**Background**

A firm rents assembly machines to contract manufacturers for their seasonal peaks. It needs a floor-standing gantry robot with two dispensing heads that lay glue beads on small housings. One operator reloads one station while the other works. The units change site every few months, get knocked in transit and are run by briefly trained staff.

We build small automation machines. We have no money for moulds or press tools, and two fitters assemble each machine with hand tools.

**Goals**

- Two independent stations. One can be reloaded, or given a new cartridge, while the other runs.
- Each station reaches every bead on a part up to 260 x 130 mm, on surfaces 10 to 80 mm above its base.
- Payload: 11 kg a part, 5 kg a tool.
- At least 500 mm/s in the horizontal plane. Beads repeat within 0.1 mm.
- Parts are loaded 750 to 950 mm above the floor, standing or seated. Knee room is at least 800 wide, 580 high and 200 mm deep.
- 120 machines a year, at a works cost of 7,500 euros or less.

**Constraints**

- Supply: 230 V single phase, 750 W; compressed air at 5 to 7 bar.
- Glue comes in 250 ml cartridges, 50 mm across, with an M15 x 1.5 outlet. Needles have Luer locks.
- The machine rolls through a doorway 1,400 wide and 2,000 mm high, and stands in a bay 1,150 mm deep.
- Mass: 200 kg at most, so that two people can push it up a van's ramp.
- Each station has an emergency stop to ISO 13850. Either one halts both stations and vents the glue, and no head may drop.
- The front controls withstand a person leaning on them with 200 N.
- Wearing parts are adjusted and replaced on site with hand tools, without lifting gear.

## Design

**Two stations that must not meet**

Independence settles the layout. A bridge that travels over both parts would tie the two stations together in one direction, and two travelling bridges would each have to move a beam. I fix one bridge and let each part ride front to back on its own table. Above it, a head runs across the bridge and carries a vertical slide. With the table forward, a 290 mm nest lies wholly in front of the needle, so loading is easy.

I give each station strokes of 300 x 300 x 100 mm. The width follows from the middle outwards. The cartridge clamp reaches 130 mm inward of the needle, so the needle stops 135 mm from the centre. The heads then pass with 10 mm between them, and with 4 mm when both touch their buffers. So the two controllers need no interlock to keep them apart. Outward, 135 + 300 mm of stroke, 9 of carriage, 3 of overtravel and 8 of buffer make 455 mm, which is half the beam. Uprights, lead space and frame bring the stand to 1,130 mm.

**What the six axes must push**

A head weighs about 6 kg, or 11 kg with its tool. A loaded table weighs about 16 kg and a loaded slide 7 kg. I want 4 m/s², which reaches 500 mm/s in 31 mm.

Ball screws would repeat well, but a 5 mm lead needs 6,000 rpm at 500 mm/s. That rules out cheap steppers, and the cost aim rules out servos. A 24-tooth pulley of 3 mm pitch moves a belt 72 mm a turn, so 500 mm/s takes only 417 rpm. One newton metre gives 2π/0.072 = 87 N.

- Across: 11 x 4 = 44 N, against 52 N from 0.6 N m running.
- Table: 16 x 4 = 64 N, against 79 N from 0.9 N m.
- Vertical: 7 x (9.8 + 4) = 97 N, against 105 N from 1.2 N m.

What is left for rotors, wipers and cable chain is thin, 8 N on two of the axes. If it isn't enough, acceleration has to give way. Only the vertical axis can fall, so only it has a brake: 2 N m holds 175 N against 69 N.

All six axes share NEMA 23 motors, pulleys, idlers, tensioners, belt clamps and 15 mm rails 60 mm apart. The rails are hardly loaded. A loaded head hangs at most 0.1 m ahead of its rails, and 108 N x 0.1 m over 60 mm is 180 N a block, where the long block takes about 9 kN at rest.

**Frame, bridge and head**

Welded steel would be the cheap frame. But 40 x 40 x 3 tube weighs 3.4 kg/m, against 1.9 kg/m for 45 mm aluminium profile. Over the 13 m of rails that adds 20 kg, which is about all that the mass limit leaves me. Sawn 6063 profile with anchor connectors also needs no welding jig, and its slots take most of the panels' screws.

The beam is 100 high and 96 mm deep. Its closed rear chamber resists twist and hides both cross motors. With both loaded heads counted at mid-span, 216 N over 910 mm bends it less than 0.03 mm. Milled from solid it would start as a 24 kg block, so beam, uprights and axis troughs are extruded, then sawn and milled at their seats and openings. That takes four dies, a small cost beside moulds. Beam and troughs carry 2 mm of stock on the rail seats. One set-up takes it off and leaves a ridge as the datum edge.

The bridge stands on a 10 mm deck, 30 mm inboard of the side rails. One dowel sits in a round hole. The other sits in a slot along the beam, so the beam's length doesn't matter.

The deck is the soft spot. With both loaded tables forward, the rail behind the knees takes about 180 N on each table's line. Alone and hinged at its ends it would sag 0.6 mm. Deck and front rail share that load, and a table's own sag repeats with the same part, so paths are taught with the part in place. The other table's share changes by 76 N as it moves. On the bare rail that shifts this table by 0.09 of the allowed 0.1 mm, so a deeper rail must be worked out before repeatability is tested with both stations running.

Carriages, slides and head plates are 6061 milled from plate. Panels are laser-cut sheet, mostly folded, which needs no tools of its own. The back panel runs up to the rear doors' sill. If it ended at the deck, it would leave a gap of 1,147 - 770 = 377 mm through which a hand reaches the tables. The motor lids behind the beam are reached over the sill, through the rear doors.

**Glue, air and stops**

A bought suck-back valve meters the glue. The cartridge stands in a threaded aluminium tube. At 7 bar its base pushes down with 0.7 x π/4 x 47.6² = 1.25 kN, which the lower thread carries. The cap seals on the cartridge's rim alone, and the cartridge lifts out with its fitting on.

Each station has its own rocker switch, supplies, controller and dump valve. Switching one off vents its cartridge while the other works. Either stop opens a two-channel safety relay. Two contactors in series cut the motor supplies, and further contacts cut the brakes' current and vent the air, with no controller in the path.

Head leads climb inside the uprights, run through the beam and reach each head in a 31 x 18 mm chain of 60 mm radius. Leads and air tubes share it.

**Putting it together, and getting back in**

Stand, tray with electrics and knee panel come first, then deck, table modules, bridge, heads, console and hood. The modules are built on the bench. Hand tools do, if the sheet supplier welds the doors and presses in the nuts and studs. On each axis the belt goes into the tensioner's fork, then the idler, then the axle.

The cross belts are tightened with the front cover on, through a window in the beam's underside and another behind the middle lid. The price is that a new cross belt means taking both heads off, because the cover is one piece. For the other belts the table or the tool plate comes off.

**Check against the brief**

- Independent stations: not met yet. The front doors and the sheet between the stations are missing, and a head must be pushed outward before its cartridge is changed, because the cartridges hang on the inner side, near the other head.
- Reach: met. The needle passes 5 mm beyond both ends of a 290 mm nest, at least 37 mm beyond its sides, and works from 5 to 105 mm above its floor. It stands free for 76 mm, because a step beside the bead can be 80 - 10 = 70 mm high; with 14 mm free, the needle's hub would touch any higher step. The tool plate sits 76 - 14 = 62 mm higher on its slide to suit, and takes valve and cartridge with it. Whether so long a needle still holds 0.1 mm is to be tested.
- Payload and speed: to be tested, because the motors' margin for friction is thin.
- Repeatability: to be tested. At 6,400 steps a turn a step is 0.011 mm, but there are no encoders, so a lost step shows only at the next homing. The door switches will cut the drives at each loading, so the test must include the homing that follows.
- Loading height: met, 842 mm, within 750 to 950.
- Knee room: met, 970 wide (880 between the foot plates), 647 high and 233 mm deep, against 800, 580 and 200. The teach pendants plug into the stand's side walls, because from the console their leads would hang in front of the recess.
- Power: to be tested. The supplies' ratings add up to 890 W, though the motors deliver only about 170 W of mechanical power. The losses must be added up before release; above 750 W the drivers' current must drop.
- Air and needle: met by the bought valve. The cartridge has 50 - 49.8 = 0.2 mm of play in its holder, whose bore still needs a tolerance to suit the widest cartridge.
- Doorway and bay: met, against 1,400 x 2,000 and 1,150 mm. Each pendant's plug and the bend of its lead stand out 71 mm, which makes 1,130 + 2 x 71 = 1,272 mm wide. The machine is 1,760 high, and about 970 deep from stop buttons to air regulator.
- Mass: I plan with 162 kg, and the pieces add up to nearer 180 kg. Under the limit either way, but without the front doors, the sheet between the stations, the transport locks and the deeper rail, which may add 200 - 180 = 20 kg at most; to be weighed with them.
- Stops: to be tested. A torn belt would drop a slide despite its brake, so the risk assessment must cover it.
- Leaning on the controls: to be tested. 200 N at the console's front edge, 54 mm out, pulls one upper cheek screw with about 170 N.
- Upkeep with hand tools: met, with 6 kg heads the heaviest lift, though cross belts are slow to replace.
- Knocks in transit: not shown. Tables and heads slide freely without power, and the model lacks transport locks, which must be added.
- Cost: not costed. All parts and the fitters' hours must be priced against 7,500 euros before release. Steppers with belts, one drive kit, sawn profiles and folded sheet serve it.

Two weak spots stand out. Nothing guards the open front, and a table can push with 140 N, so a risk assessment must come before delivery. Each station needs a front door that clears the stop buttons and the forward table, which comes up to 16 mm past the hood posts. Switches on it and on the rear door must cut that station's drives alone, unless an enabling switch on its pendant is held for slow teaching. A fixed sheet must part the stations, which costs some cross stroke but keeps a hand at one cartridge clear of the other head. And only wipers and sheet covers keep glue off the rails.

The model that follows still lacks the front doors, the door switches, the sheet between the stations, the transport locks and the deeper rail. I won't release it until all five are drawn in.

design.py (build123d, millimetres) builds the pieces and their assembly, and ends with product, the parts list, where each made piece names the folder of its shop programs. Its other words: bodies: what moves as one, the first standing still; joins: how the copies of a body hold; joints: a tree, each at 0 in the pose drawn; stops: copies that meet at the end of a range; couples: gears, screws, belts and cables; springs: their two ends; cables: drawn only; order: each copy with the way it comes from, and how far; show: about six seconds of the product at work; carries: the load of its use; yearly: how many are made in a year; spec: the ratings, loads, sizes and flows of such a product; drives: what moves each axis; tools: tool points with their payload; tolerances: datums, sizes and fits that matter, by piece. Part 1 of 4:

FILE: design.py
"""Floor-standing glue dispenser: two belt-driven three-axis stations under one bridge and one hood."""

import math

from build123d import *


# ---------------------------------------------------------------- fasteners and sheet
PITCH = {3: 0.5, 4: 0.7, 5: 0.8, 6: 1.0, 8: 1.25}
TAP_DRILL = {3: 2.5, 4: 3.3, 5: 4.2, 6: 5.0, 8: 6.8}
CLEAR = {3: 3.4, 4: 4.5, 5: 5.5, 6: 6.6, 8: 9.0}
LOOSE_M3 = 3.8  # in long covers
COUNTERBORE = {3: 6.2, 4: 7.6, 5: 9.5, 6: 11.0}
SINK = 2.24  # ISO 10642 head, in thread diameters
DOWEL, DOWEL_PRESS, DOWEL_SLIP, DOWEL_DEPTH = 6, 5.98, 6.05, 10
REGISTER, REGISTER_PLAY = 1.5, 0.05  # lips and tongues that locate one plate on the next
CLINCH_HOLE, STUD_HOLE, STUD_LONG = 5.4, 4, 10  # self-clinching M4 nuts and studs
LUG_THICK, TOOTHED_WASHER, CONTACT_WASHER = 1, {4: 0.5, 5: 0.6}, 2  # DIN 6798 A
SHEET, PANEL, CONSOLE_SHEET, FLOOR_SHEET, TRAY_SHEET = 1.2, 1.5, 1.5, 2, 4

# ---------------------------------------------------------------- stand and hood
WIDTH = 1130
DEPTH = 850
POST, POST_RADIUS, RAIL = 80, 40, 45
SLOT, SLOT_LIP, SLOT_ROOM = 8.2, 3, 22  # 45 series, slot 8
CASTER_HEIGHT, FOOT_THICK, FOOT_WIDTH = 100, 10, 125
DECK_TOP, DECK_THICK, HOOD_TOP, HOOD_FRONT = 770, 10, 1755, 80
KNEE_Y, KNEE_BOTTOM, KNEE_TOP = 185, 148, 752
SILL_TOP = 1192
SIDE = WIDTH / 2
OPENING = SIDE - POST
MID = RAIL / 2
FOOT_TOP = CASTER_HEIGHT + FOOT_THICK
DECK_UNDER = DECK_TOP - DECK_THICK
CORES = [(POST - MID, MID), (MID, POST - MID)]
POST_SLOT_X, SIDE_SLOT_X = OPENING + MID, SIDE - MID
LOW_Z, HIGH_Z, TOP_Z = FOOT_TOP + MID, DECK_UNDER - MID, HOOD_TOP - MID
STAND_SIDE, HOOD_SIDE = DEPTH - 2 * POST, DEPTH - HOOD_FRONT - 2 * POST
PROFILE_LENGTH = {
    "Front leg": DECK_UNDER - FOOT_TOP, "Hood post": HOOD_TOP - DECK_TOP, "Rear post": HOOD_TOP - FOOT_TOP,
    "Cross member": 2 * OPENING, "Knee member": WIDTH - 2 * RAIL, "Stand member": STAND_SIDE, "Hood member": HOOD_SIDE}
ANCHOR_AT, ANCHOR_D, ANCHOR_DEPTH = 30, 12, 32
CASTER_X, CASTER_Y, CASTER_HOLES = 494, 62, 70
WHEEL_D, WHEEL_WIDE, WHEEL_TRAIL = 63, 32, 47
CASTER_SWIVEL = {-1: -113, 1: -101}
PANEL_FLANGE, PANEL_GAP = 35, 1.5  # a wall stands on its lower member, and shims fill the gap at its upper screws
HOOD_PANEL = (HOOD_SIDE - 1, HOOD_TOP - DECK_TOP - 2 * RAIL - PANEL_GAP)
STAND_PANEL = (STAND_SIDE - 2, DECK_UNDER - FOOT_TOP - 2 * RAIL - PANEL_GAP)
HOOD_PANEL_Y, HOOD_PANEL_Z = DEPTH - POST - HOOD_PANEL[0] / 2, (DECK_TOP + HOOD_TOP - PANEL_GAP) / 2
STAND_PANEL_Z = (LOW_Z + HIGH_Z - PANEL_GAP) / 2
CLOSER_Y, CLOSER_LONG, CLOSER_HOLES = 116, 136, 50
PANEL_SCREW_Y, PANEL_SCREW_Z = 165, 360
DOOR_WIDE, DOOR_HIGH, DOOR_BAR, DOOR_BAR_WALL, DOOR_GAP = 482, 514, 20, 1, 2
DOOR_X, DOOR_Z = OPENING - DOOR_GAP - DOOR_WIDE / 2, SILL_TOP + DOOR_GAP + DOOR_HIGH / 2
HINGE_X, HINGE_RISE, HINGE_LEAF, HINGE_HOLES, HINGE_REACH = OPENING - 1, 157, 5, 30, 27
HANDLE_X, HANDLE_HOLES, HANDLE_PLATE = 52, 100, (42, 116, 2)
CATCH_X, CATCH_HOLES = 37, 22
LAMP_X, LAMP_Y, LAMP_LONG, LAMP_CAP, LAMP_CLIPS = {-1: -268, 1: 317}, 312, 308, 3, 170
PENDANT_Y, PENDANT_Z, PENDANT_OFF = 250, 1303, 3.5
STRAP_WIDE, STRAP_DEEP, STRAP_HIGH, STRAP_LIP, STRAP_HOLES = 92, 45, 28, 15, 40

# ---------------------------------------------------------------- console: its outline is (y, z) from the lower rear edge
CONSOLE_WIDE, CONSOLE_Z, CHEEK = 1036, 652, 20
CONSOLE_LINE = [(-1.3, 117), (-54, 77), (-54, 56), (-40, 44), (-40, 0), (0, 0)]
CHEEK_SCREWS_Z, CHEEK_GRIP, CHEEK_TAPS_Y, CONSOLE_EARTH = (23, 66), 7, (-26, -10), (150, -26)
FLOOR_SCREWS_X, FLOOR_SCREW_Y, FLOOR_SCREW_Z, FLOOR_EARTH = (-330, 0, 330), -8, -13, (-260, 100)
BUTTONS_X, STOP_X, ROCKER_X, FRONT_BUTTON_X, SWITCH_Z = (255, 308, 413), 362, 412, 308, 26
STOP_HOLE, BUTTON_HOLE, ROCKER_WINDOW, DSUB_HOLES = 22.3, 19.2, (28, 22), 25  # IEC 60947 22 mm, KCD4, DE-15

# ---------------------------------------------------------------- drive kit of all six axes
# An axis' own frame: the motor's shaft is z, x runs toward the idler, z = 0 is the floor under the belt.
FLOOR, SEAT, GROOVE, ROOF = 5, 3, 40, 26
GUIDE_Y, GUIDE_WIDE, GUIDE_HIGH, GUIDE_PITCH = 30, 15, 10, 40  # MGN15
SEAT_STOCK, DATUM_Y, DATUM_START = 2, GUIDE_Y - GUIDE_WIDE / 2, 30  # stock on the profiles' rail seats; a ridge of it stays as datum edge
BLOCK_LONG, BLOCK_WIDE, BLOCK_HIGH, BLOCK_HOLES = 58.8, 32, 16, 25  # MGN15H
PLATE_UNDER = SEAT + BLOCK_HIGH
PLATE_TOP = PLATE_UNDER + 6
HEAD_SUNK = 3.2
MOTOR, MOTOR_HOLES, MOTOR_PILOT, MOTOR_FLANGE, SHAFT = 57, 47.14, 38.1, 5, 8  # NEMA 23
SHORT_MOTOR, LONG_MOTOR, BRAKE_LONG = 56, 76, 35
MOTOR_DUTY = {"X": (0.6, 1.2, 500), "Y": (0.9, 2.0, 500), "Z": (1.2, 2.0, 200)}  # N m running, N m holding, mm/s
TEETH, BELT_PITCH, PULLEY_D, FLANGE_D, PULLEY_LONG, PULLEY_Z = 24, 3, 22.16, 27, 18, 0.5  # HTD 3M
BELT_WIDE, BELT_BACK, BELT_TOOTH, BELT_Z = 15, 12.3, 1.2, 2
BEARING_BORE, BEARING_D, BEARING_WIDE, SPACER = 8, 16, 5, 3  # 688
BEARING_STACK = 2 * (SPACER + BEARING_WIDE)
AXLE_THREAD, AXLE_SHANK, AXLE_HEAD, AXLE_BORE, AXLE_RELIEF = 5, 7.98, 9.97, 10, (3.9, 2)
AXLE_KEY, AXLE_SOCKET = 4, 3.5
FORK, TONGUE, TONGUE_WIDE, TONGUE_DEEP = (-9, 14), (-6, 19), 12, 4.8
TENSIONER_WIDE, TENSIONER_NECK, TENSIONER_BOLT, TENSIONER_END, TENSIONER_TRAVEL, TENSIONER_FOOT = 20, 18, 26, 36, 4, 15.5
CLAMP_LONG, CLAMP_FACE, CLAMP_BACK, FLAG_SCREW_Z = 20, -1.5, 17, 15
CLAMP_SCREWS = [(-5, 23), (5, 23)]
WEDGE_TOP, WEDGE_ANGLE, BELT_SQUEEZE, PAD_SCREWS, PAD_SCREW_SUNK = 4.4, 8, 0.2, [(-6, 7.2), (6, 7.2)], 2
WEDGE_FOOT = WEDGE_TOP - (PLATE_UNDER - BELT_Z) * math.tan(math.radians(WEDGE_ANGLE))
SENSOR_Y, SENSOR_WIDE, SENSOR_FORK, SENSOR_SOCKET = CLAMP_FACE - SHEET / 2, 13, (-14, -8), 4
SENSOR_SCREWS, SENSOR_LEAD, LEAD_HOLE = [(-17.5, SENSOR_Y + y) for y in (-3.5, 3.5)], (9, SENSOR_Y - 4.5), 7
BUFFER_HIGH, BUFFER_THICK, BUFFER_Z, END_PLATE = 7, 8, (PLATE_UNDER + PLATE_TOP) / 2, 6
END_STOP, END_STOP_SCREWS, END_STOP_GRIP = (21, 22), (5.5, 15.5), 9
BUFFER_Y, BUFFER_SIDES = DATUM_Y + END_STOP[1] / 2, {"X": (-1, 1), "Y": (-1, 1), "Z": (-1,)}
XY_STROKE, Z_STROKE, OVERTRAVEL = 300, 100, 3  # the working stroke begins at the home sensor; the buffers stand clear of both its ends


def stroke_ends(home, stroke, edges):
    """Where a carriage's edges meet the buffers, and the way that it runs there: the far end, then the home end."""
    return [(home + stroke + OVERTRAVEL + edges[1], 1), (home - OVERTRAVEL + edges[0], -1)]


# ---------------------------------------------------------------- Y axes
Y_X, Y_MOTOR, Y_WIDE, Y_WALL = 245, 770, 124, 7
Y_ENDS, Y_IDLER = (-44, 696), 631.5
Y_GUIDE = [143 + GUIDE_PITCH * i for i in range(12)]
Y_COVER_SHEET, Y_COVER_HIGH, Y_COVER_LAP = 2, 9, END_PLATE + 1
Y_FEET = [(x, y) for x in (60, 360, 660) for y in (-46, 46)]
Y_END_M4, Y_END_M3, Y_COVER_SCREWS = [(-46, -1), (46, -1)], [(-58.5, 18), (58.5, 18)], (-30, 30)
SADDLE_LONG, SADDLE_EARS, SADDLE_TOP, SADDLE_BLOCKS = 160, (47, 54), 37, (-45, 45)
SADDLE_HOME, SADDLE_AT = 213, 500
Y_STOPS = stroke_ends(SADDLE_HOME, XY_STROKE, (-SADDLE_LONG / 2, SADDLE_LONG / 2))
TABLE_LONG, TABLE_WIDE, TABLE_THICK, TABLE_GRID = 380, 166, 15, 25
TABLE_SCREWS = [(x, y) for x in (-50, 50) for y in (-50.5, 50.5)]
FIXTURE_BASE, FIXTURE_HIGH, FIXTURE_DOWELS, FIXTURE_EDGE_SCREWS = 15, 27, [(-150, 0), (150, 0)], [(0, -72), (0, 72)]
FIXTURE_SCREWS = [(x * TABLE_GRID, y * TABLE_GRID) for x in (-5.5, 5.5) for y in (-2.5, 2.5)] + FIXTURE_EDGE_SCREWS
NEST, NEST_RADIUS, LUG_GAPS = (XY_STROKE - 10, TABLE_WIDE - 20), 9, (250, 84)  # the needle passes 5 beyond each end of the work
LEAD_IN, LEAD_IN_ANGLE = 5, 30
PURGE_X, PURGE_Y, PURGE_SIZE, PURGE_GRIP, PURGE_SCREWS = 409, 395, (46, 56, 20), 8, [(-12, -17), (12, -17)]

# ---------------------------------------------------------------- bridge and X axes
BEAM_LONG, BEAM_HIGH, BEAM_FRONT, BEAM_Z, BEAM_WALL = 910, 100, 493, 1098, 3
BEAM_DEEP = 96
BEAM_BACK = ROOF - BEAM_DEEP
BEAM_TOP = BEAM_Z + BEAM_HIGH / 2
BEAM_PORTS = [(y, z) for y in (-41, 41) for z in (-11.5, -61)]
UPRIGHT, UPRIGHT_WALL, UPRIGHT_CORES, UPRIGHT_DOWEL = 35, 5, (-27, 27), 12
UPRIGHT_X, UPRIGHT_Y = (BEAM_LONG + UPRIGHT) / 2, BEAM_FRONT + BEAM_DEEP / 2
BRIDGE = BEAM_LONG + 2 * UPRIGHT
X_MOTOR, X_IDLER, X_FLOOR_Y = 425, 382.5, BEAM_FRONT + ROOF
X_GUIDE = [-18 + GUIDE_PITCH * i for i in range(10)]
NEEDLE_X, NEEDLE_OUT = {-1: 257, 1: 287}, 435
CARRIAGE_ENDS, CARRIAGE_ARMS, CARRIAGE_TOP, CARRIAGE_BLOCK, CARRIAGE_CLAMP = (-9, 71), (40, 46), 32, 21, 61
X_STOPS = stroke_ends(X_MOTOR - NEEDLE_OUT, XY_STROKE, CARRIAGE_ENDS)[:1]  # the upright is the other stop
CARRIAGE_SCREWS = [(x, y) for x in (-2.5, 21, 44) for y in (-43, 43)]
X_COVER, X_COVER_SCREWS = (78, 3), [(x, y) for x in (-482, 482) for y in (-16, 16)]
TOP_COVER, TOP_COVER_SCREWS = 2, [(x, 555) for x in (-440, -160, 160, 440)]
RISER, RISER_RADIUS, RISER_Y = (50, 30), 7.5, 553  # where the head leads leave the beam
LID_SPAN, HAND_HOLE = 134, (118, MOTOR + 5)
LIDS_X = [k * (UPRIGHT_X - LID_SPAN / 2) for k in (-1, 0, 1)]
SPANNER_WINDOW, SPANNER_Z, JACK_WINDOW = (60, 17), 14.5, (12, 36)
CHAIN_Y, CHAIN_HIGH, CHAIN_WIDE, CHAIN_RADIUS, CHAIN_PITCH = 510, 24, 38, 60, 25
CHAIN_START, CHAIN_REST, CHAIN_END, CHAIN_LINKS, CHAIN_SCREWS_X = 55, 330, 52, 25, (34, 46)
CHAIN_RUNS = CHAIN_LINKS * CHAIN_PITCH - math.pi * CHAIN_RADIUS
CHAIN_Z = BEAM_TOP + TOP_COVER + CHAIN_HIGH / 2

# ---------------------------------------------------------------- heads and Z axes
HEAD_WIDE, HEAD_WALL, HEAD_PLATE = 100, 2.5, 14
Z_MOTOR, Z_ENDS, Z_IDLER = 1265, (-29, 266), 210
Z_FLOOR_Y = X_FLOOR_Y - CARRIAGE_TOP - HEAD_PLATE - FLOOR
Z_GUIDE = [70 + GUIDE_PITCH * i for i in range(5)]
HEAD_DOWELS = [(-42.5, 0), (42.5, 0)]
HEAD_SCREWS = [(across, rise) for across, _ in HEAD_DOWELS for rise in (-30, 30)]
Z_FEET, Z_DOWELS = ([(Z_MOTOR - BEAM_Z - rise, across) for across, rise in spots] for spots in (HEAD_SCREWS, HEAD_DOWELS))
Z_END_SCREWS, Z_COVER, Z_COVER_END, Z_COVER_SCREWS = [(-42.5, -1), (42.5, -1)], (77, 2), 9, (-16, 16)
SLIDE_HOME, SLIDE_AT = 60, 63
SLIDE_ENDS, SLIDE_EARS, SLIDE_TOP, SLIDE_BLOCK = (-10, 70), (39.5, 46.5, 52), 40, 40
Z_STOPS = stroke_ends(SLIDE_HOME, Z_STROKE, SLIDE_ENDS)
HOOD_BACK, HOOD_UNDER, HOOD_SCREWS_Z = -124, 52, (-101, -117)
SHELF_Y, SHELF_SCREWS_Z, SHELF_SLOT_Z = 41, (-33, -51), -80
TOOL_WIDE, TOOL_ENDS, TOOL_THICK, TOOL_GRID = 108, (-10, 192), 8, 20
TOOL_RISE = 62  # the plate sits so much higher on its slide, to make room for a long needle
TOOL_ROWS, TOOL_SCREW_Y = [4 + 36 * i for i in range(4)], 47
TOOL_TONGUE, VALVE_POCKET, VALVE_PLAY = (TOOL_RISE - 5, TOOL_RISE + 80), 2, 0.15
GRID_ROWS, GRID_COLUMNS = [11 + TOOL_GRID * i for i in range(4)], (15, 15 + TOOL_GRID)
VALVE_DROP, VALVE_WIDE, VALVE_DEEP, VALVE_HIGH, VALVE_CAP, VALVE_STROKE = 161, 32, 30, 58, 7, 1.5
VALVE_SCREWS, VALVE_PORTS_Z, ELBOW_SWIVEL, GLUE_PORT_Z, NEEDLE_TIP = [(-8, 6), (8, 6)], (53, 26), (25, 40), -17.5, -97 - TOOL_RISE
PIPE_D, PIPE_PITCH = 9.73, 0.907  # G1/8
LUER_THREAD, LUER_PITCH, LUER_TIP, LUER_TAPER = 7.8, 2.5, 4, 0.06  # Luer lock, ISO 80369-7
LUER_ROOT, LUER_SKIRT, LUER_END, HUB_THREAD = -56, -64, -66, (-57, -64.5)
TUBE_PAIR, TUBE_TIES = 4, (0.4, 0.85)  # the valve's air tubes side by side, and where along their straight run they are tied
CARTRIDGE_OFFSET, BRACKET_THICK, BRACKET_HIGH = 91, 6, 40
COLLAR_WIDE, COLLAR_HIGH, COLLAR_DEEP, COLLAR_GAP, COLLAR_SCREWS = 78, 19, 33, 1, (-33, 33)
HOLDER_D, HOLDER_BORE, HOLDER_LONG, HOLDER_DROP, FINE_PITCH = 56, 50, 176, 30, 1.5
CAP_D, CAP_HIGH, CAP_THREAD, CAP_ROOF, GASKET, GASKET_SQUEEZE = 64, 23, 16, 17.5, 3, 0.5
# The cap tightens on the cartridge's rim alone: the rim stands 2 above the tube, and the thread has 3 to spare
CARTRIDGE_RIM = HOLDER_LONG + 2
CAP_Z = CARTRIDGE_RIM + GASKET - GASKET_SQUEEZE - CAP_ROOF
NOZZLE_THREAD, NOZZLE_END, ADAPTER_GRIP = 15, -6, 13  # M15x1.5 cartridge nozzle
ADAPTER_TOP = NOZZLE_END + ADAPTER_GRIP
RELIEF, RELIEF_UNDER, RELIEF_OVER = 3.5, 2.2, 0.4
CONE_THREAD, CONE_SPIGOT, CONE_RIM, CONE_LONG, CONE_TIP, CONE_BORE = 52, 10, 4, 19, 22, 19

# ---------------------------------------------------------------- cabinet: places of the right station
TRAY_WIDE, TRAY_Y, TRAY_SCREWS = 960, (233, 802), [(x, y) for x in (-460, 460) for y in (DEPTH / 2 - 150, DEPTH / 2 + 150)]
TRAY_TOP = FOOT_TOP + TRAY_SHEET
DRIVERS, CONTROLLER, BOARD = {"y": (300, 320), "x": (350, 320), "z": (400, 320)}, (170, 320), (170, 450)
MOTOR_SUPPLY, LOGIC_SUPPLY, FILTER, DUMP_VALVE, EARTH, DIN_RAIL = (350, 570), (190, 600), (-230, 730), (340, 740), (-150, 765), (0, 720)
EARTH_BAR, EARTH_WAYS, EARTH_PITCH = (0, 780), 13, 8.5
UNIT_FEET = {
    "Stepper driver": [(0, -56), (0, 56)], "Motion controller": [(-81, 0), (81, 0)], "Motor supply": [(-40, -114), (40, 114)],
    "Logic supply": [(-30, -56), (30, 56)], "Mains filter": [(-38, 0), (38, 0)], "Dump valve": [(0, -18), (0, 18)],
    "Earth bar": [(-66, 0), (66, 0)], "DIN rail": [(-152, 0), (152, 0)]}
STATION_UNITS = [*(("Stepper driver", at) for at in DRIVERS.values()), ("Motion controller", CONTROLLER),
                 ("Motor supply", MOTOR_SUPPLY), ("Logic supply", LOGIC_SUPPLY), ("Dump valve", DUMP_VALVE)]
TRAY_UNITS = [(unit, (k * x, y)) for k in (-1, 1) for unit, (x, y) in STATION_UNITS] + [("Mains filter", FILTER), ("Earth bar", EARTH_BAR), ("DIN rail", DIN_RAIL)]
DIN_UNITS = {  # x of each copy, width, height, terminals in a row
    "Circuit breaker": ([-106], 36, 70, 3), "Terminal block": ([-60], 48, 40, 3), "Contactor": ([-10, 37], 45, 80, 3),
    "Safety relay": ([84], 45, 100, 5), "Safety supply": ([126], 35, 55, 3)}
DIN_LONG, DIN_HIGH, DIN_TERMINALS = 320, 7.5, 64  # EN 60715, 35 x 7.5
BOARD_SIZE, BOARD_HOLES, STANDOFF = (100, 70, 1.6), [(x, y) for x in (-45, 45) for y in (-30, 30)], 8
BOARD_PLUGS = {
    "supply": (-32, 28), "stop": (-19, 27), "valve": (-5, 27), "air": (13, 27), "brake": (31, 28), "lamp": (-35, -2), "ready": (31, -2),
    **{name: (11.5 * i, -27) for i, name in enumerate(("purge", "start", "x", "y", "z", "pause", "reset"), -3)}, "controller": (1.25, -2)}
DRIVER_STRIPS = {"steps": (-37, 4), "ready": (-19, 2), "motor": (10, 6), "supply": (36, 2)}  # y, ways
BACK_WIDE, BACK_Z = 1040, (120, SILL_TOP - 4)
BACK_SCREWS = [(x, z) for x in (-400, 0, 400) for z in (LOW_Z, HIGH_Z, SILL_TOP - MID)] + [(k * POST_SLOT_X, 950) for k in (-1, 1)]
FAN, FAN_HOLES, INLET, INLET_HOLES, AIR_SET, AIR_SET_HOLES = (-390, 560), 71.5, (-390, 230), 40, (420, 420), 30  # 80 mm fan, IEC 60320 C14
INLET_WINDOW, AIR_ENTRY = (28, 48), (350, 400)
REGULATOR, GAUGE, PENDANT_SOCKET = (0, 155), (0, 225), (0, 20)  # on each station's side of the stand
HATCH, HATCH_Z, HATCH_LAP = (560, 500), 435, 20
HATCH_SCREWS = [(k * (HATCH[0] + HATCH_LAP) / 2, HATCH_Z + rise) for k in (-1, 1) for rise in (-240, 0, 240)]
BACK_EARTH, HATCH_EARTH, KNEE_EARTH, STAND_EARTH, FRAME_EARTH = (-400, 330), (-200, 340), (0, 690), (0, -100), (60, DEPTH - MID)
KNEE_SCREWS_X, KNEE_WING_Z, KNEE_GROMMET = (-300, 300), (200, 600), (200, 690)
DECK_SCREWS = [(x, y) for x in (-250, 250) for y in (MID, DEPTH - MID)] + [(k * SIDE_SLOT_X, y) for k in (-1, 1) for y in (400, 690)] + [(0, KNEE_Y + MID)]
DECK_EARTH = (-100, 740)
ROOF_SCREWS = [(x, y) for x in (-420, 0, 420) for y in (HOOD_FRONT + MID, DEPTH - MID)] + [(k * SIDE_SLOT_X, 465) for k in (-1, 1)]

# ================================================================ features
WAYS = {"+X": (1, 0, 0), "-X": (-1, 0, 0), "+Y": (0, 1, 0), "-Y": (0, -1, 0), "+Z": (0, 0, 1), "-Z": (0, 0, -1)}
UP, DOWN, CUT = (Align.CENTER, Align.CENTER, Align.MIN), (Align.CENTER, Align.CENTER, Align.MAX), Mode.SUBTRACT
CENTRE = [(0, 0)]


def on(face, level, spot=(0, 0)):
    """A place on the face that looks that way, z pointing out of it; spot holds the other two coordinates."""
    axis, point = "XYZ".index(face[1]), list(spot)
    point.insert(axis, level)
    return Location(Plane(tuple(point), x_dir=WAYS["+X" if axis else "+Y"], z_dir=WAYS[face]))


def square(side, x=0, y=0):
    return [(x + i * side / 2, y + j * side / 2) for i in (-1, 1) for j in (-1, 1)]


def shifted(spots, x, y=0):
    return [(u + x, v + y) for u, v in spots]


def about(size, middle=0):
    return middle - size / 2, middle + size / 2


def block(xs, ys, zs, mode=Mode.ADD):
    with Locations((sum(xs) / 2, sum(ys) / 2, sum(zs) / 2)):
        Box(abs(xs[1] - xs[0]), abs(ys[1] - ys[0]), abs(zs[1] - zs[0]), mode=mode)


def boss(face, level, spots, d, height):
    with Locations(*[on(face, level, spot) for spot in spots]):
        Cylinder(d / 2, height, align=UP)


def drilled(face, level, spots, d, depth):
    with Locations(*[on(face, level, spot) for spot in spots]):
        Cylinder(d / 2, depth, align=DOWN, mode=CUT)


def tapped(face, level, spots, m, depth, blind=False):
    drilled(face, level, spots, m, depth)
    if blind:
        drilled(face, level, spots, TAP_DRILL[m], depth + 2 * PITCH[m])


def counterbored(face, level, spots, m, depth, sunk):
    drilled(face, level, spots, CLEAR[m], depth)
    drilled(face, level, spots, COUNTERBORE[m], sunk)


def mouth(face, level, spots, d, wide):
    with Locations(*[on(face, level, spot) for spot in spots]):
        Cone(d / 2, wide / 2, (wide - d) / 2, align=DOWN, mode=CUT)


def countersunk(face, level, spots, m, depth):
    drilled(face, level, spots, CLEAR[m], depth)
    mouth(face, level, spots, CLEAR[m], SINK * m)


def reamed(face, level, spots, d, depth):
    drilled(face, level, spots, d, depth)
    mouth(face, level, spots, d, d + 0.8)


def rounded(size, radius, place, height, mode=Mode.ADD):
    """A rectangle with round corners, raised or sunk from a place."""
    with BuildSketch(Plane(place)) as outline:
        RectangleRounded(*size, radius)
    extrude(outline.sketch, height, mode=mode)


def hexagon(flats, z, height, mode=Mode.ADD):
    with BuildSketch(Plane.XY.offset(z)) as outline:
        RegularPolygon(flats / 2, 6, major_radius=False)
    extrude(outline.sketch, height, mode=mode)


def turned(*points, mode=Mode.ADD):
    """Revolves an outline of (diameter, z) about z."""
    with BuildSketch(Plane.XZ) as outline:
        Polygon(*[(d / 2, z) for d, z in points], align=None)
    revolve(outline.sketch, Axis.Z, mode=mode)


def beside(line, distance):
    """The open line moved to its left."""
    points = [Vector(*p) for p in line]
    normals = [(b - a).normalized().rotate(Axis.Z, 90) for a, b in zip(points, points[1:])]
    pairs = zip([normals[0], *normals], [*normals, normals[-1]])
    return [tuple(p + (a + b) * (distance / (1 + a.dot(b))))[:2] for p, (a, b) in zip(points, pairs)]


def filleted(plane, corners, radii):
    """A polygon on a plane; radii: {corner: radius}."""
    with BuildSketch(plane) as outline:
        Polygon(*corners, align=None)
        for corner, radius in radii.items():
            fillet(outline.vertices().sort_by_distance((*corner, 0))[0], radius)
    return outline.sketch


def folded(plane, line, thick, length, radius=None):
    """Sheet that lies left of a line and is bent at its corners, as long to either side of the plane."""
    other, radius, radii = beside(line, thick), radius or thick, {}
    for a, b, c, d in zip(line, line[1:], line[2:], other[1:]):
        left = (b[0] - a[0]) * (c[1] - b[1]) > (b[1] - a[1]) * (c[0] - b[0])
        radii[b], radii[d] = (radius + thick, radius) if left else (radius, radius + thick)
    extrude(filleted(plane, [*line, *other[::-1]], radii), length / 2, both=True)


def channel(wide, high):
    return [(-wide / 2, high), (-wide / 2, 0), (wide / 2, 0), (wide / 2, high)]


# ================================================================ frame
HALF_SLOT = [(MID + 1, SLOT / 2), (MID - SLOT_LIP, SLOT / 2), (MID - SLOT_LIP, SLOT_ROOM / 2), (13.3, SLOT_ROOM / 2), (7, 4.7)]
T_SLOT = HALF_SLOT + [(u, -v) for u, v in HALF_SLOT[::-1]]
CORNER_VOID, VOID_AT = 8, 16.25


def member_section():
    with BuildSketch() as section:
        RectangleRounded(RAIL, RAIL, 1.5)
        with PolarLocations(0, 4):
            Polygon(*T_SLOT, align=None, mode=CUT)
        with Locations(*square(2 * VOID_AT)):
            Rectangle(CORNER_VOID, CORNER_VOID, mode=CUT)
        Circle(TAP_DRILL[8] / 2, mode=CUT)
    return section.sketch


def post_section():
    outer = filleted(Plane.XY, [(0, 0), (POST, 0), (POST, RAIL), (RAIL, RAIL), (RAIL, POST), (0, POST)], {(0, 0): POST_RADIUS})
    half = [(44.7, 2), (44.7, 12), (50.5, 17.8), (50.5, 27.2), (44.7, 33), (44.7, 42)]
    room = filleted(Plane.XY, [(2, 2), *half, *[(v, u) for u, v in half[::-1]]], {(2, 2): POST_RADIUS - 2})
    with BuildSketch() as section:
        add(outer)
        add(room, mode=CUT)
        for core, turn in zip(CORES, (0, 90)):
            with Locations(Pos(*core) * Rot(0, 0, turn)):
                with PolarLocations(0, 3, -90, 270):
                    Polygon(*T_SLOT, align=None, mode=CUT)
                with Locations((VOID_AT, -VOID_AT), (VOID_AT, VOID_AT)):
                    Rectangle(CORNER_VOID, CORNER_VOID, mode=CUT)
                Circle(TAP_DRILL[8] / 2, mode=CUT)
    return section.sketch


def post(name, both_ends=False):
    section = post_section()
    with BuildPart() as piece:
        extrude(section, PROFILE_LENGTH[name])
        tapped("-Z", 0, CORES, 8, 20)
        if both_ends:
            tapped("+Z", PROFILE_LENGTH[name], CORES, 8, 20)
    return piece.part


def make_front_leg():
    return post("Front leg", both_ends=True)


def make_hood_post():
    return post("Hood post")


def make_rear_post():
    return post("Rear post")  # one length from foot to roof


def member(name):
    section, length = member_section(), PROFILE_LENGTH[name]
    with BuildPart() as piece:
        extrude(section, length)
        drilled("+X", MID, [(0, ANCHOR_AT), (0, length - ANCHOR_AT)], ANCHOR_D, ANCHOR_DEPTH)
    return piece.part


def make_cross_member():
    return member("Cross member")


def make_knee_member():
    return member("Knee member")


def make_stand_member():
    return member("Stand member")


def make_hood_member():
    return member("Hood member")


def make_anchor_barrel():
    with BuildPart() as piece:
        boss("+X", MID - ANCHOR_DEPTH + 0.5, [(0, ANCHOR_AT)], ANCHOR_D - 0.05, ANCHOR_DEPTH - 2)
        drilled("-Z", 0, CENTRE, 6.7, 2 * ANCHOR_AT)
        tapped("+X", MID, [(0, ANCHOR_AT)], 8, MID)
    return piece.part


def make_anchor_bolt():
    """The grub screw's point enters the waist and draws the bolt's slot nut against the lips of the next profile."""
    waist = ANCHOR_AT - 5, ANCHOR_AT + 2.5
    with BuildPart() as piece:
        turned((0, -8), (5, -8), (5, 2), (6.7, 2), (6.7, waist[0]), (4, waist[0]), (4, waist[1]), (6.7, waist[1]), (6.7, ANCHOR_AT + 7), (0, ANCHOR_AT + 7))
    return piece.part


def make_anchor_grub_screw():
    with BuildPart() as piece:
        boss("+X", 2.2, [(0, ANCHOR_AT)], 5, 3)
        boss("+X", 4, [(0, ANCHOR_AT)], 8, 14)
        with BuildSketch(Plane(on("+X", 18, (0, ANCHOR_AT)))):
            RegularPolygon(2, 6, major_radius=False)
        extrude(amount=-4, mode=CUT)
    return piece.part


def make_slot_nut():
    with BuildPart() as piece:
        block(about(12), about(16), (-SLOT_LIP - 4.5, -SLOT_LIP))
        block(about(12), about(SLOT - 0.3), (-SLOT_LIP, -1.5))
        tapped("+Z", 0, CENTRE, 5, 10)
    return piece.part


def make_foot_plate():
    """x runs inward from the outer edge, y from the middle."""
    ends = about(DEPTH)
    corners = [(0, ends[0]), (FOOT_WIDTH, ends[0]), (FOOT_WIDTH, ends[1]), (0, ends[1])]
    with BuildPart() as piece:
        extrude(filleted(Plane.XY, corners, dict(zip(corners, (POST_RADIUS, 3, 3, POST_RADIUS)))), FOOT_THICK)
        for k in (-1, 1):
            countersunk("-Z", 0, [(u, k * (DEPTH / 2 - v)) for u, v in CORES], 8, FOOT_THICK)
            tapped("-Z", 0, square(CASTER_HOLES, SIDE - CASTER_X, k * (DEPTH / 2 - CASTER_Y)), 8, FOOT_THICK)
        tapped("-Z", 0, shifted(TRAY_SCREWS[:2], SIDE, -DEPTH / 2), 5, FOOT_THICK)
    return piece.part


def make_caster_plate():
    with BuildPart() as piece:
        rounded((90, 90), 8, Pos(0, 0, CASTER_HEIGHT), -4)
        turned((0, 96), (70, 96), (70, 88.05), (20, 88.05), (20, 82), (30, 82), (30, 80), (0, 80))
        drilled("+Z", CASTER_HEIGHT, square(CASTER_HOLES), CLEAR[8], 4)
    return piece.part


def make_caster_housing():
    axle = (WHEEL_TRAIL, WHEEL_D / 2)
    cheek = [(10, 24), (WHEEL_TRAIL + 16, 17), (WHEEL_TRAIL + 8, 76), (10, 76)]
    with BuildPart() as piece:
        turned((0, 22), (72, 22), (82, 30), (82, 80), (76, 88), (0, 88))
        extrude(filleted(Plane.XZ, cheek, {cheek[1]: 14, cheek[2]: 6}), WHEEL_WIDE / 2 + 7, both=True)
        block((14, 90), about(WHEEL_WIDE + 1), (0, WHEEL_D + 3), CUT)
        block((-45, 16), about(90), (50, 76), CUT)  # window for the levelling thumbwheel
        drilled("+Z", 50, [(-12, 0)], 44, 30)
        turned((0, 88), (20.1, 88), (20.1, 82.05), (30.1, 82.05), (30.1, 79.9), (0, 79.9), mode=CUT)
        boss("+Y", -WHEEL_WIDE / 2 - 8, [axle], 8, WHEEL_WIDE + 16)
    return piece.part


def make_caster_wheel():
    with BuildPart() as piece:
        Cylinder(WHEEL_D / 2, WHEEL_WIDE)
        fillet(piece.edges().filter_by(GeomType.CIRCLE), 6)
        Hole(4.05)
    return piece.part


def make_caster_thumbwheel():
    with BuildPart() as piece:
        boss("+Z", 64, CENTRE, 52, 12)
        with PolarLocations(27, 12):
            Cylinder(4, 80, align=UP, mode=CUT)
    return piece.part


def make_caster_pad():
    with BuildPart() as piece:
        turned((0, 12), (50, 12), (50, 22), (44, 22), (44, 64), (0, 64))
    return piece.part


def make_deck():
    notch = [(SIDE, DEPTH - POST), (SIDE - RAIL, DEPTH - POST), (SIDE - RAIL, DEPTH - RAIL), (OPENING, DEPTH - RAIL), (OPENING, DEPTH)]
    half = [(SIDE, 0), *beside(notch, 2)]
    radii = {(k * half[i][0], half[i][1]): r for k in (-1, 1) for i, r in ((0, POST_RADIUS), (2, 5.5), (4, 5.5))}
    with BuildPart() as piece:
        extrude(filleted(Plane.XY, half + [(-x, y) for x, y in half[::-1]], radii), DECK_THICK)
        countersunk("+Z", DECK_THICK, DECK_SCREWS, 5, DECK_THICK)
        drilled("-Z", 0, [(0, 570)], 18, DECK_THICK)
        drilled("-Z", 0, [(0, 290)], 9, DECK_THICK)
        tapped("-Z", 0, [DECK_EARTH], 4, DECK_THICK)
        for k in (-1, 1):
            countersunk("+Z", DECK_THICK, [(k * (SIDE - u), v) for u, v in CORES], 8, DECK_THICK)
            countersunk("-Z", 0, [(k * (SIDE - u), HOOD_FRONT + v) for u, v in CORES], 8, DECK_THICK)
            drilled("-Z", 0, [(k * UPRIGHT_X, UPRIGHT_Y + y) for y in UPRIGHT_CORES], CLEAR[8], DECK_THICK)
            reamed("+Z", DECK_THICK, [(k * (UPRIGHT_X + UPRIGHT_DOWEL), UPRIGHT_Y + UPRIGHT_CORES[0])], DOWEL_PRESS, DECK_THICK)
            rounded((23, 33), 5.5, Pos(k * UPRIGHT_X, UPRIGHT_Y), DECK_THICK, CUT)  # cable way
            tapped("-Z", 0, [(k * Y_X + y, Y_MOTOR - x) for x, y in Y_FEET], 5, DECK_THICK)
            rounded((MOTOR + 5, MOTOR + 11), 5.5, Pos(k * Y_X, Y_MOTOR - 3), DECK_THICK, CUT)  # Y motor
            drilled("-Z", 0, [(k * Y_X + SENSOR_LEAD[1], Y_MOTOR - SADDLE_HOME + CLAMP_LONG / 2 - SENSOR_LEAD[0])], 9, DECK_THICK)
            tapped("-Z", 0, shifted(PURGE_SCREWS, k * PURGE_X, PURGE_Y), 5, DECK_THICK)
    return piece.part


# ================================================================ panels
def pan(wide, high):
    """A wall panel with four flanges, its outer face on z = 0 and x toward the rear."""
    folded(Plane.XZ, channel(wide, PANEL_FLANGE), PANEL, high - 8)
    folded(Plane.YZ, channel(high, PANEL_FLANGE), PANEL, wide - 8)
    drilled("+Y", high / 2, [(x, MID) for x in about(2 * PANEL_SCREW_Y)], CLEAR[6], high)


def make_left_hood_panel():
    with BuildPart() as piece:
        pan(*HOOD_PANEL)
        drilled("+X", HOOD_PANEL[0] / 2, [(y, MID) for y in about(2 * PANEL_SCREW_Z)], CLEAR[6], PANEL)
        drilled("-Z", 0, [(x, PENDANT_Z - STRAP_HIGH / 2 - HOOD_PANEL_Z) for x in about(STRAP_HOLES, PENDANT_Y - HOOD_PANEL_Y)], CLEAR[6], PANEL)
    return piece.part


def make_right_hood_panel():
    left = make_left_hood_panel()
    with BuildPart() as piece:
        add(left)
        mirror(about=Plane.XZ, mode=Mode.REPLACE)
    return piece.part


def make_stand_panel():
    with BuildPart() as piece:
        pan(*STAND_PANEL)
        drilled("-Z", 0, [STAND_EARTH], STUD_HOLE, PANEL)
        drilled("-Z", 0, [REGULATOR, GAUGE], STOP_HOLE, PANEL)
        rounded((18, 10), 2, Pos(*PENDANT_SOCKET), PANEL, CUT)
        drilled("-Z", 0, [(x, PENDANT_SOCKET[1]) for x in about(DSUB_HOLES)], CLEAR[3], PANEL)
    return piece.part


def make_roof():
    with BuildPart() as piece:
        rounded((WIDTH, DEPTH - HOOD_FRONT), POST_RADIUS, Pos(0, (DEPTH + HOOD_FRONT) / 2), PANEL)
        drilled("-Z", 0, ROOF_SCREWS, CLEAR[6], PANEL)
        drilled("-Z", 0, [(x, LAMP_Y) for middle in LAMP_X.values() for x in about(LAMP_CLIPS, middle)], CLEAR[4], PANEL)
    return piece.part


def make_knee_panel():
    half = [(OPENING, KNEE_Y - PANEL), (OPENING, RAIL), (SIDE - RAIL - 3, RAIL)]
    with BuildPart() as piece:
        folded(Plane.XY.offset((KNEE_BOTTOM + KNEE_TOP) / 2), [(-x, y) for x, y in half[::-1]] + half, PANEL, KNEE_TOP - KNEE_BOTTOM)
        drilled("+Y", KNEE_Y, [(x, HIGH_Z) for x in KNEE_SCREWS_X], CLEAR[6], PANEL)
        drilled("+Y", KNEE_Y, [(x, CONSOLE_Z + FLOOR_SCREW_Z) for x in FLOOR_SCREWS_X], CLINCH_HOLE, PANEL)
        drilled("+Y", KNEE_Y, [KNEE_EARTH], STUD_HOLE, PANEL)
        for k in (-1, 1):
            drilled("-Y", RAIL, [(k * POST_SLOT_X, z) for z in KNEE_WING_Z], CLEAR[6], PANEL)
            drilled("+Y", KNEE_Y, [(k * KNEE_GROMMET[0], KNEE_GROMMET[1])], 30, PANEL)  # console leads
    return piece.part


def make_knee_closer():
    """Shuts the way from the foot space into the cabinet, behind a wing of the knee panel; y is up"""
    top = KNEE_BOTTOM + PANEL + 1 - LOW_Z
    with BuildPart() as piece:
        folded(Plane.YZ, [(-15, 0), (top, 0), (top, POST - RAIL - PANEL - 1.5)], PANEL, CLOSER_LONG)
        drilled("-Z", 0, [(x, 0) for x in about(CLOSER_HOLES)], CLEAR[6], PANEL)
    return piece.part


def make_back_panel():
    """Closes the cabinet and the gap under the doors; x and y are the machine's x and z"""
    with BuildPart() as piece:
        with BuildSketch():
            with Locations((0, sum(BACK_Z) / 2)):
                RectangleRounded(BACK_WIDE, BACK_Z[1] - BACK_Z[0], 5)
            for rise in range(-32, 33, 8):
                with Locations((FAN[0], FAN[1] + rise)):
                    SlotOverall(round(2 * math.sqrt(39**2 - rise**2)), 5, mode=CUT)
            with Locations((0, HATCH_Z)):
                RectangleRounded(*HATCH, 10, mode=CUT)
            with Locations(INLET):
                RectangleRounded(*INLET_WINDOW, 2, mode=CUT)
        extrude(amount=PANEL)
        drilled("-Z", 0, BACK_SCREWS, CLEAR[6], PANEL)
        drilled("-Z", 0, square(FAN_HOLES, *FAN) + [(x, AIR_SET[1]) for x in about(AIR_SET_HOLES, AIR_SET[0])], CLEAR[4], PANEL)
        drilled("-Z", 0, [(x, INLET[1]) for x in about(INLET_HOLES, INLET[0])], CLEAR[3], PANEL)
        drilled("-Z", 0, HATCH_SCREWS, CLINCH_HOLE, PANEL)
        drilled("-Z", 0, [BACK_EARTH], STUD_HOLE, PANEL)
        drilled("-Z", 0, [AIR_ENTRY], 30, PANEL)
    return piece.part


def make_service_hatch():
    """Gives the tray free while inlet, fan and air set stay connected"""
    with BuildPart() as piece:
        with BuildSketch():
            with Locations((0, HATCH_Z)):
                RectangleRounded(HATCH[0] + 2 * HATCH_LAP, HATCH[1] + 2 * HATCH_LAP, 8)
            with Locations((0, 250)), GridLocations(100, 12, 3, 6):
                SlotOverall(80, 5, mode=CUT)
        extrude(amount=PANEL)
        drilled("-Z", 0, HATCH_SCREWS, CLEAR[5], PANEL)
        drilled("-Z", 0, [HATCH_EARTH], STUD_HOLE, PANEL)
    return piece.part


def make_clinch_nut():
    with BuildPart() as piece:
        turned((4, -1.4), (CLINCH_HOLE + 0.04, -1.4), (CLINCH_HOLE + 0.04, 0), (7.9, 0), (7.9, 2), (4, 2))  # the shank's knurl and undercut are plain
    return piece.part


def make_earth_stud():
    with BuildPart() as piece:
        turned((0, 0), (STUD_HOLE + 0.04, 0), (STUD_HOLE + 0.04, 1.4), (4, 1.4), (4, STUD_LONG), (0, STUD_LONG))  # its ribbed head, sunk flush in the sheet, is plain
    return piece.part


def make_grommet():
    with BuildPart() as piece:
        turned((24, -2), (34, -2), (34, 0), (30, 0), (30, PANEL), (31.2, PANEL), (29, PANEL + 2), (24, PANEL + 2))
    return piece.part


def make_tray():
    with BuildPart() as piece:
        folded(Plane.YZ, shifted(channel(TRAY_Y[1] - TRAY_Y[0], 35), sum(TRAY_Y) / 2), TRAY_SHEET, TRAY_WIDE, radius=5)
        drilled("-Z", 0, TRAY_SCREWS, CLEAR[6], TRAY_SHEET)
        tapped("-Z", 0, [EARTH, *(spot for unit, at in TRAY_UNITS for spot in shifted(UNIT_FEET[unit], *at))], 4, TRAY_SHEET)
        tapped("-Z", 0, [spot for k in (-1, 1) for spot in shifted(BOARD_HOLES, k * BOARD[0], BOARD[1])], 3, TRAY_SHEET)
    return piece.part


# ================================================================ doors: x toward the hinges, z = 0 outside, z inward
DOOR_HINGE_HOLES = [(HINGE_X - HINGE_REACH - DOOR_X, y) for rise in about(2 * HINGE_RISE) for y in about(HINGE_HOLES, rise)]
DOOR_HANDLE_HOLES = [(HANDLE_X - DOOR_X, y) for y in about(HANDLE_HOLES)]


def make_door_sheet():
    with BuildPart() as piece:
        rounded((DOOR_WIDE, DOOR_HIGH), 1.5, Pos(), SHEET)
        drilled("-Z", 0, DOOR_HINGE_HOLES + DOOR_HANDLE_HOLES, CLEAR[5], SHEET)
    return piece.part


def door_bar(length):
    with BuildPart() as piece:
        with BuildSketch():
            RectangleRounded(DOOR_BAR, DOOR_BAR, 2 * DOOR_BAR_WALL)
            offset(amount=-DOOR_BAR_WALL, mode=CUT)
        extrude(amount=length / 2, both=True)
    return piece.part


def make_door_stile():
    return door_bar(DOOR_HIGH)


def make_door_bar():
    return door_bar(DOOR_WIDE - 2 * DOOR_BAR)


def make_handle_plate():
    with BuildPart() as piece:
        rounded(HANDLE_PLATE[:2], 3, Pos(), HANDLE_PLATE[2])
        drilled("-Z", 0, [(0, y) for y in about(HANDLE_HOLES)], CLEAR[5], HANDLE_PLATE[2])
    return piece.part


def make_door_handle():
    with BuildPart() as piece:
        folded(Plane.YZ, shifted(channel(HANDLE_HOLES + 12, 36), 0, -36), 12, 14, radius=4)
        tapped("+Z", 0, [(0, y) for y in about(HANDLE_HOLES)], 5, 10)
    return piece.part


def make_hinge_fixed_leaf():
    """The pin is y; the leaves lie between z = 0 and the frame."""
    reach = POST_SLOT_X - HINGE_X
    with BuildPart() as piece:
        block((0, reach + 9), about(50), (0, HINGE_LEAF))
        boss("+Y", -25, CENTRE, 2 * HINGE_LEAF - 0.4, 50)
        block(about(2 * HINGE_LEAF + 0.4), about(24.1), about(12), CUT)
        boss("+Y", -25, CENTRE, 5, 50)
        countersunk("-Z", 0, [(reach, y) for y in about(HINGE_HOLES)], 5, HINGE_LEAF)
    return piece.part


def make_hinge_door_leaf():
    with BuildPart() as piece:
        block((-HINGE_REACH - 9, -HINGE_LEAF - 0.2), about(50), (0, HINGE_LEAF))
        block((-HINGE_LEAF - 1, 0), about(24), (0, HINGE_LEAF))
        boss("+Y", -12, CENTRE, 2 * HINGE_LEAF - 0.4, 24)
        drilled("+Y", 12, CENTRE, 5.06, 24)
        countersunk("-Z", 0, [(-HINGE_REACH, y) for y in about(HINGE_HOLES)], 5, HINGE_LEAF)
    return piece.part


def make_door_catch():
    """Its plate lies on the top member, its magnet reaches back to the door's frame."""
    shield = [(-20, 13), (-20, -12), (-7, -36), (7, -36), (20, -12), (20, 13)]
    with BuildPart() as piece:
        extrude(filleted(Plane.XY, shield, dict.fromkeys(shield, 4)), 2)
        block(about(12), (-35, -MID - 3), (DOOR_BAR + SHEET - RAIL, 0))
        drilled("+Z", 2, [(x, 0) for x in about(CATCH_HOLES)], CLEAR[5], 2)
    return piece.part


# ================================================================ lamps and pendants
def diffuser_section(x):
    corners = [(-11, -15), (-11, -35), (11, -35), (11, -15)]
    return filleted(Plane.YZ.offset(x), corners, dict.fromkeys(corners[1:3], 10))


def make_lamp():
    with BuildPart() as piece:
        block(about(LAMP_LONG), about(22), (-15, -0.8))
        block(about(LAMP_LONG), about(9), (-6, 0), CUT)
        for y in about(22):
            block(about(LAMP_LONG), about(2, y), (-11, -8), CUT)
        boss("+X", LAMP_LONG / 2, [(0, -10)], 9, 22)
        for k, face in ((-1, "+X"), (1, "-X")):
            extrude(diffuser_section(k * (LAMP_LONG - LAMP_CAP) / 2), LAMP_CAP / 2, both=True)
            boss(face, k * LAMP_LONG / 2, [(0, -25)], 10, 2 * LAMP_CAP)  # the end caps hold the diffuser
    return piece.part


def make_lamp_diffuser():
    with BuildPart() as piece:
        extrude(diffuser_section(0), LAMP_LONG / 2 - LAMP_CAP, both=True)
        for k, face in ((-1, "-X"), (1, "+X")):
            drilled(face, k * LAMP_LONG / 2, [(0, -25)], 10, 2 * LAMP_CAP)
    return piece.part


def make_lamp_clip():
    with BuildPart() as piece:
        block(about(12), about(23.6), (-10, 0))
        block(about(12), about(22), (-8, -0.8), CUT)
        block(about(12), about(21), (-10, -8), CUT)
        boss("-Z", 0, CENTRE, 7, 4)
        tapped("+Z", 0, CENTRE, 4, 4)
    return piece.part


def make_pendant():
    """y is up and z away from the wall; its shoulders rest at y = 0."""
    half = [(43, -97), (43, 0), (55, 0), (55, 117)]
    corners = half + [(-x, y) for x, y in half[::-1]]
    with BuildPart() as piece:
        extrude(filleted(Plane.XY.offset(1), corners, {corners[i]: 12 for i in (0, 3, 4, 7)}), 38)
        chamfer(piece.faces().sort_by(Axis.Z)[-1].edges(), 3)
        block(about(80), (35, 97), (38, 39), CUT)  # display
        with Locations((0, -58, 38.4)), GridLocations(17, 14, 4, 4):
            Box(13, 10, 1, align=UP, mode=CUT)  # keys
        boss("-Y", -97, [(0, 16)], 12, 10)
    return piece.part


def make_pendant_holder():
    """Open between its lips, so that the pendant's lead comes free with it."""
    half = [(STRAP_WIDE / 2, 0), (STRAP_WIDE / 2, STRAP_DEEP), (STRAP_WIDE / 2 - STRAP_LIP, STRAP_DEEP)]
    with BuildPart() as piece:
        folded(Plane.XZ, [(-x, z) for x, z in half[::-1]] + half, SHEET, STRAP_HIGH)
        drilled("-Z", 0, [(x, 0) for x in about(STRAP_HOLES)], CLEAR[5], SHEET)
    return piece.part


# ================================================================ console
SLOPE_WAY = Vector(0, *CONSOLE_LINE[0]) - Vector(0, *CONSOLE_LINE[1])
SLOPE = Location(Plane(Vector(0, *CONSOLE_LINE[1]) + SLOPE_WAY / 2, x_dir=WAYS["+X"], z_dir=Vector(WAYS["+X"]).cross(SLOPE_WAY)))
FASCIA = on("-Y", CONSOLE_LINE[3][0], (0, SWITCH_Z))


def make_console():
    with BuildPart() as piece:
        folded(Plane.YZ, CONSOLE_LINE, CONSOLE_SHEET, CONSOLE_WIDE)
        drilled("-Z", 0, [CONSOLE_EARTH], STUD_HOLE, CONSOLE_SHEET)
        drilled("-Z", 0, [(x, FLOOR_SCREW_Y) for x in FLOOR_SCREWS_X], CLINCH_HOLE, CONSOLE_SHEET)
        for k in (-1, 1):
            with BuildSketch(Plane(SLOPE)):
                with Locations(*[(k * x, 0) for x in BUTTONS_X]):
                    Circle(BUTTON_HOLE / 2)
                with Locations((k * STOP_X, 0)):
                    Circle(STOP_HOLE / 2)
            with BuildSketch(Plane(FASCIA)):
                with Locations((k * FRONT_BUTTON_X, 0)):
                    Circle(BUTTON_HOLE / 2)
                with Locations((k * ROCKER_X, 0)):
                    Rectangle(*ROCKER_WINDOW)
            extrude(amount=-CONSOLE_SHEET, mode=CUT)
            drilled("-Z", 0, [(k * POST_SLOT_X, y) for y in CHEEK_TAPS_Y], CLEAR[4], CONSOLE_SHEET)
    return piece.part

def make_console_floor():
    """Shuts the rockers' terminals and the console's leads off from the knee recess"""
    rear = KNEE_Y - PANEL
    with BuildPart() as piece:
        folded(Plane.YZ, [(rear, FLOOR_SCREW_Z - 9), (rear, 0), (2 * FLOOR_SCREW_Y, 0)], FLOOR_SHEET, 2 * OPENING - 4)
        drilled("+Z", 0, [(x, FLOOR_SCREW_Y) for x in FLOOR_SCREWS_X], CLEAR[5], FLOOR_SHEET)
        drilled("+Y", rear, [(x, FLOOR_SCREW_Z) for x in FLOOR_SCREWS_X], CLEAR[5], FLOOR_SHEET)
        drilled("+Z", 0, [FLOOR_EARTH], STUD_HOLE, FLOOR_SHEET)
    return piece.part


def make_console_cheek():
    inner = beside(CONSOLE_LINE, CONSOLE_SHEET + 0.4)
    corners = [*inner[:4], (inner[4][0], CONSOLE_SHEET), (0, CONSOLE_SHEET), (0, inner[0][1])]
    with BuildPart() as piece:
        extrude(filleted(Plane.YZ, corners, dict(zip(corners[1:5], (2, 2, 5.5, 2)))), CHEEK / 2, both=True)
        block(about(CHEEK), (-10, 0), (113, 120), CUT)
        counterbored("-Y", -60, [(0, z) for z in CHEEK_SCREWS_Z], 5, 60, 60 - CHEEK_GRIP)
        tapped("-Z", CONSOLE_SHEET, [(0, y) for y in CHEEK_TAPS_Y], 4, 9, blind=True)
    return piece.part


def make_push_button():
    with BuildPart() as piece:
        turned((0, -22), (15, -22), (15, -14), (19, -14), (19, 0), (22, 0), (22, 0.8), (18, 2), (15, 2), (15, 1), (14, 1), (14, 2), (0, 2))
    return piece.part


def ring_nut(thread, flats, high):
    with BuildPart() as piece:
        hexagon(flats, 0, high)
        Hole(thread / 2)
    return piece.part


def make_stop_button():
    with BuildPart() as piece:
        turned((0, -22), (22, -22), (22, 0), (53, 0), (53, 2), (44, 8), (30, 8), (30, 14), (0, 14))
    return piece.part


def make_stop_mushroom():
    with BuildPart() as piece:
        turned((0, 14), (22, 14), (22, 19), (37, 19), (37, 31), (0, 31))
        fillet(piece.edges().filter_by(GeomType.CIRCLE).sort_by(Axis.Z)[-1], 5)
    return piece.part


def make_rocker_switch():
    wide, high = ROCKER_WINDOW
    with BuildPart() as piece:
        rounded((33, 26), 1.5, Pos(), 2.5)
        block(about(wide - 0.1), about(high - 0.1), (-20, 0))
        block(about(wide + 0.8), about(8), (-CONSOLE_SHEET - 2, -CONSOLE_SHEET))  # spring barbs
        block(about(22), about(17), (0, 3), CUT)
    return piece.part


def make_rocker():
    with BuildPart() as piece:
        extrude(filleted(Plane.XZ, [(-11, 0), (11, 0), (11, 6), (0, 3.5), (-11, 3)], {}), 8.5, both=True)
    return piece.part


def make_pendant_socket():
    with BuildPart() as piece:
        block(about(31), about(12.5), (-PANEL - 4, -PANEL))
        rounded((16.9, 8.3), 2, Pos(0, 0, -12), 17)
        tapped("+Z", 0, [(x, 0) for x in about(DSUB_HOLES)], 3, 6)
    return piece.part


def make_pendant_plug():
    half, screws = [(17, 0), (17, 16), (10, 22), (8, 38)], [(x, 0) for x in about(DSUB_HOLES)]
    with BuildPart() as piece:
        extrude(filleted(Plane.XZ, half + [(-x, z) for x, z in half[::-1]], {}), 8, both=True)
        boss("+Z", 38, CENTRE, 10, 10)
        rounded((17, 8.4), 2, Pos(), 5.5, CUT)
        drilled("-Z", 0, screws, 6.2, 5)
        counterbored("+Z", 38, screws, 3, 38, 22)
    return piece.part


def make_plug_thumb_screw():
    with BuildPart() as piece:
        turned((0, 1), (3, 1), (3, 16), (6, 16), (6, 32), (0, 32))
    return piece.part


# ================================================================ drive kit
def motor_case(length):
    """Its face is z = 0; the keyed socket looks along x."""
    with BuildPart() as piece:
        rounded((MOTOR, MOTOR), 4, Pos(), -length)
        for corner in square(MOTOR):
            rounded((19, 19), 4, Pos(*corner, -MOTOR_FLANGE), -length, CUT)
        boss("+Z", 0, CENTRE, MOTOR_PILOT, 1.6)
        chamfer(piece.edges().sort_by(Axis.Z)[-1], 0.4)
        block((MOTOR / 2, MOTOR / 2 + 6), about(16), about(9, 8 - length))
        drilled("+Z", 0, square(MOTOR_HOLES), 5, MOTOR_FLANGE)
        drilled("+Z", 2, CENTRE, SHAFT + 0.06, length)
        drilled("+Z", -10, CENTRE, 35.4, length - 20)
    return piece.part


def motor_rotor(length):
    with BuildPart() as piece:
        boss("-Z", 21, CENTRE, SHAFT, length + 18)
        chamfer(piece.edges().sort_by(Axis.Z)[-1], 0.4)
        boss("-Z", -10.05, CENTRE, 35, length - 20.1)
        block((SHAFT / 2 - 0.5, SHAFT), about(SHAFT), (6, 21), CUT)
    return piece.part


def make_z_brake():
    with BuildPart() as piece:
        boss("-Z", -LONG_MOTOR, CENTRE, 56, BRAKE_LONG)
        chamfer(piece.edges().filter_by(GeomType.CIRCLE).sort_by(Axis.Z)[0], 2)
        block((26, 35), about(10), about(8, -LONG_MOTOR - 19))  # keyed socket
    return piece.part


def toothed_wheel(*bore):
    """A flanged HTD 3M wheel; bore: its inside as (diameter, z), from the top down."""
    turned((FLANGE_D, 0), (FLANGE_D, 1), (PULLEY_D, 1), (PULLEY_D, PULLEY_LONG - 1), (FLANGE_D, PULLEY_LONG - 1), (FLANGE_D, PULLEY_LONG), *bore)
    with Locations((0, 0, 1)), PolarLocations(PULLEY_D / 2 - 0.3, TEETH):
        Cylinder(0.95, PULLEY_LONG - 2, align=UP, mode=CUT)


def make_pulley():
    with BuildPart() as piece:
        toothed_wheel((SHAFT, PULLEY_LONG), (SHAFT, 0.4), (SHAFT + 0.8, 0))
        tapped("+X", PULLEY_D / 2, [(0, PULLEY_LONG / 2)], 4, PULLEY_D / 2)
    return piece.part


def make_idler():
    """A shoulder as wide as the spacer lies between its two bearings."""
    low, high = (SPACER + BEARING_WIDE - PULLEY_Z + z for z in (0, SPACER))
    with BuildPart() as piece:
        toothed_wheel((BEARING_D, PULLEY_LONG), (BEARING_D, high), (BEARING_D - 2, high), (BEARING_D - 2, low), (BEARING_D, low), (BEARING_D, 0))
    return piece.part


AXLE_TIP, AXLE_TOP = 0.2 - TONGUE_DEEP, PLATE_TOP - 0.2
AXLE_LINE = [
    (AXLE_THREAD - 1, AXLE_TIP), (AXLE_THREAD, AXLE_TIP + 0.5), (AXLE_THREAD, AXLE_RELIEF[1]), (AXLE_SHANK - 0.6, AXLE_RELIEF[1]), (AXLE_SHANK, AXLE_RELIEF[1] + 0.3),
    (AXLE_SHANK, BEARING_STACK), (AXLE_HEAD - 0.4, BEARING_STACK), (AXLE_HEAD, BEARING_STACK + 0.5), (AXLE_HEAD, AXLE_TOP)]
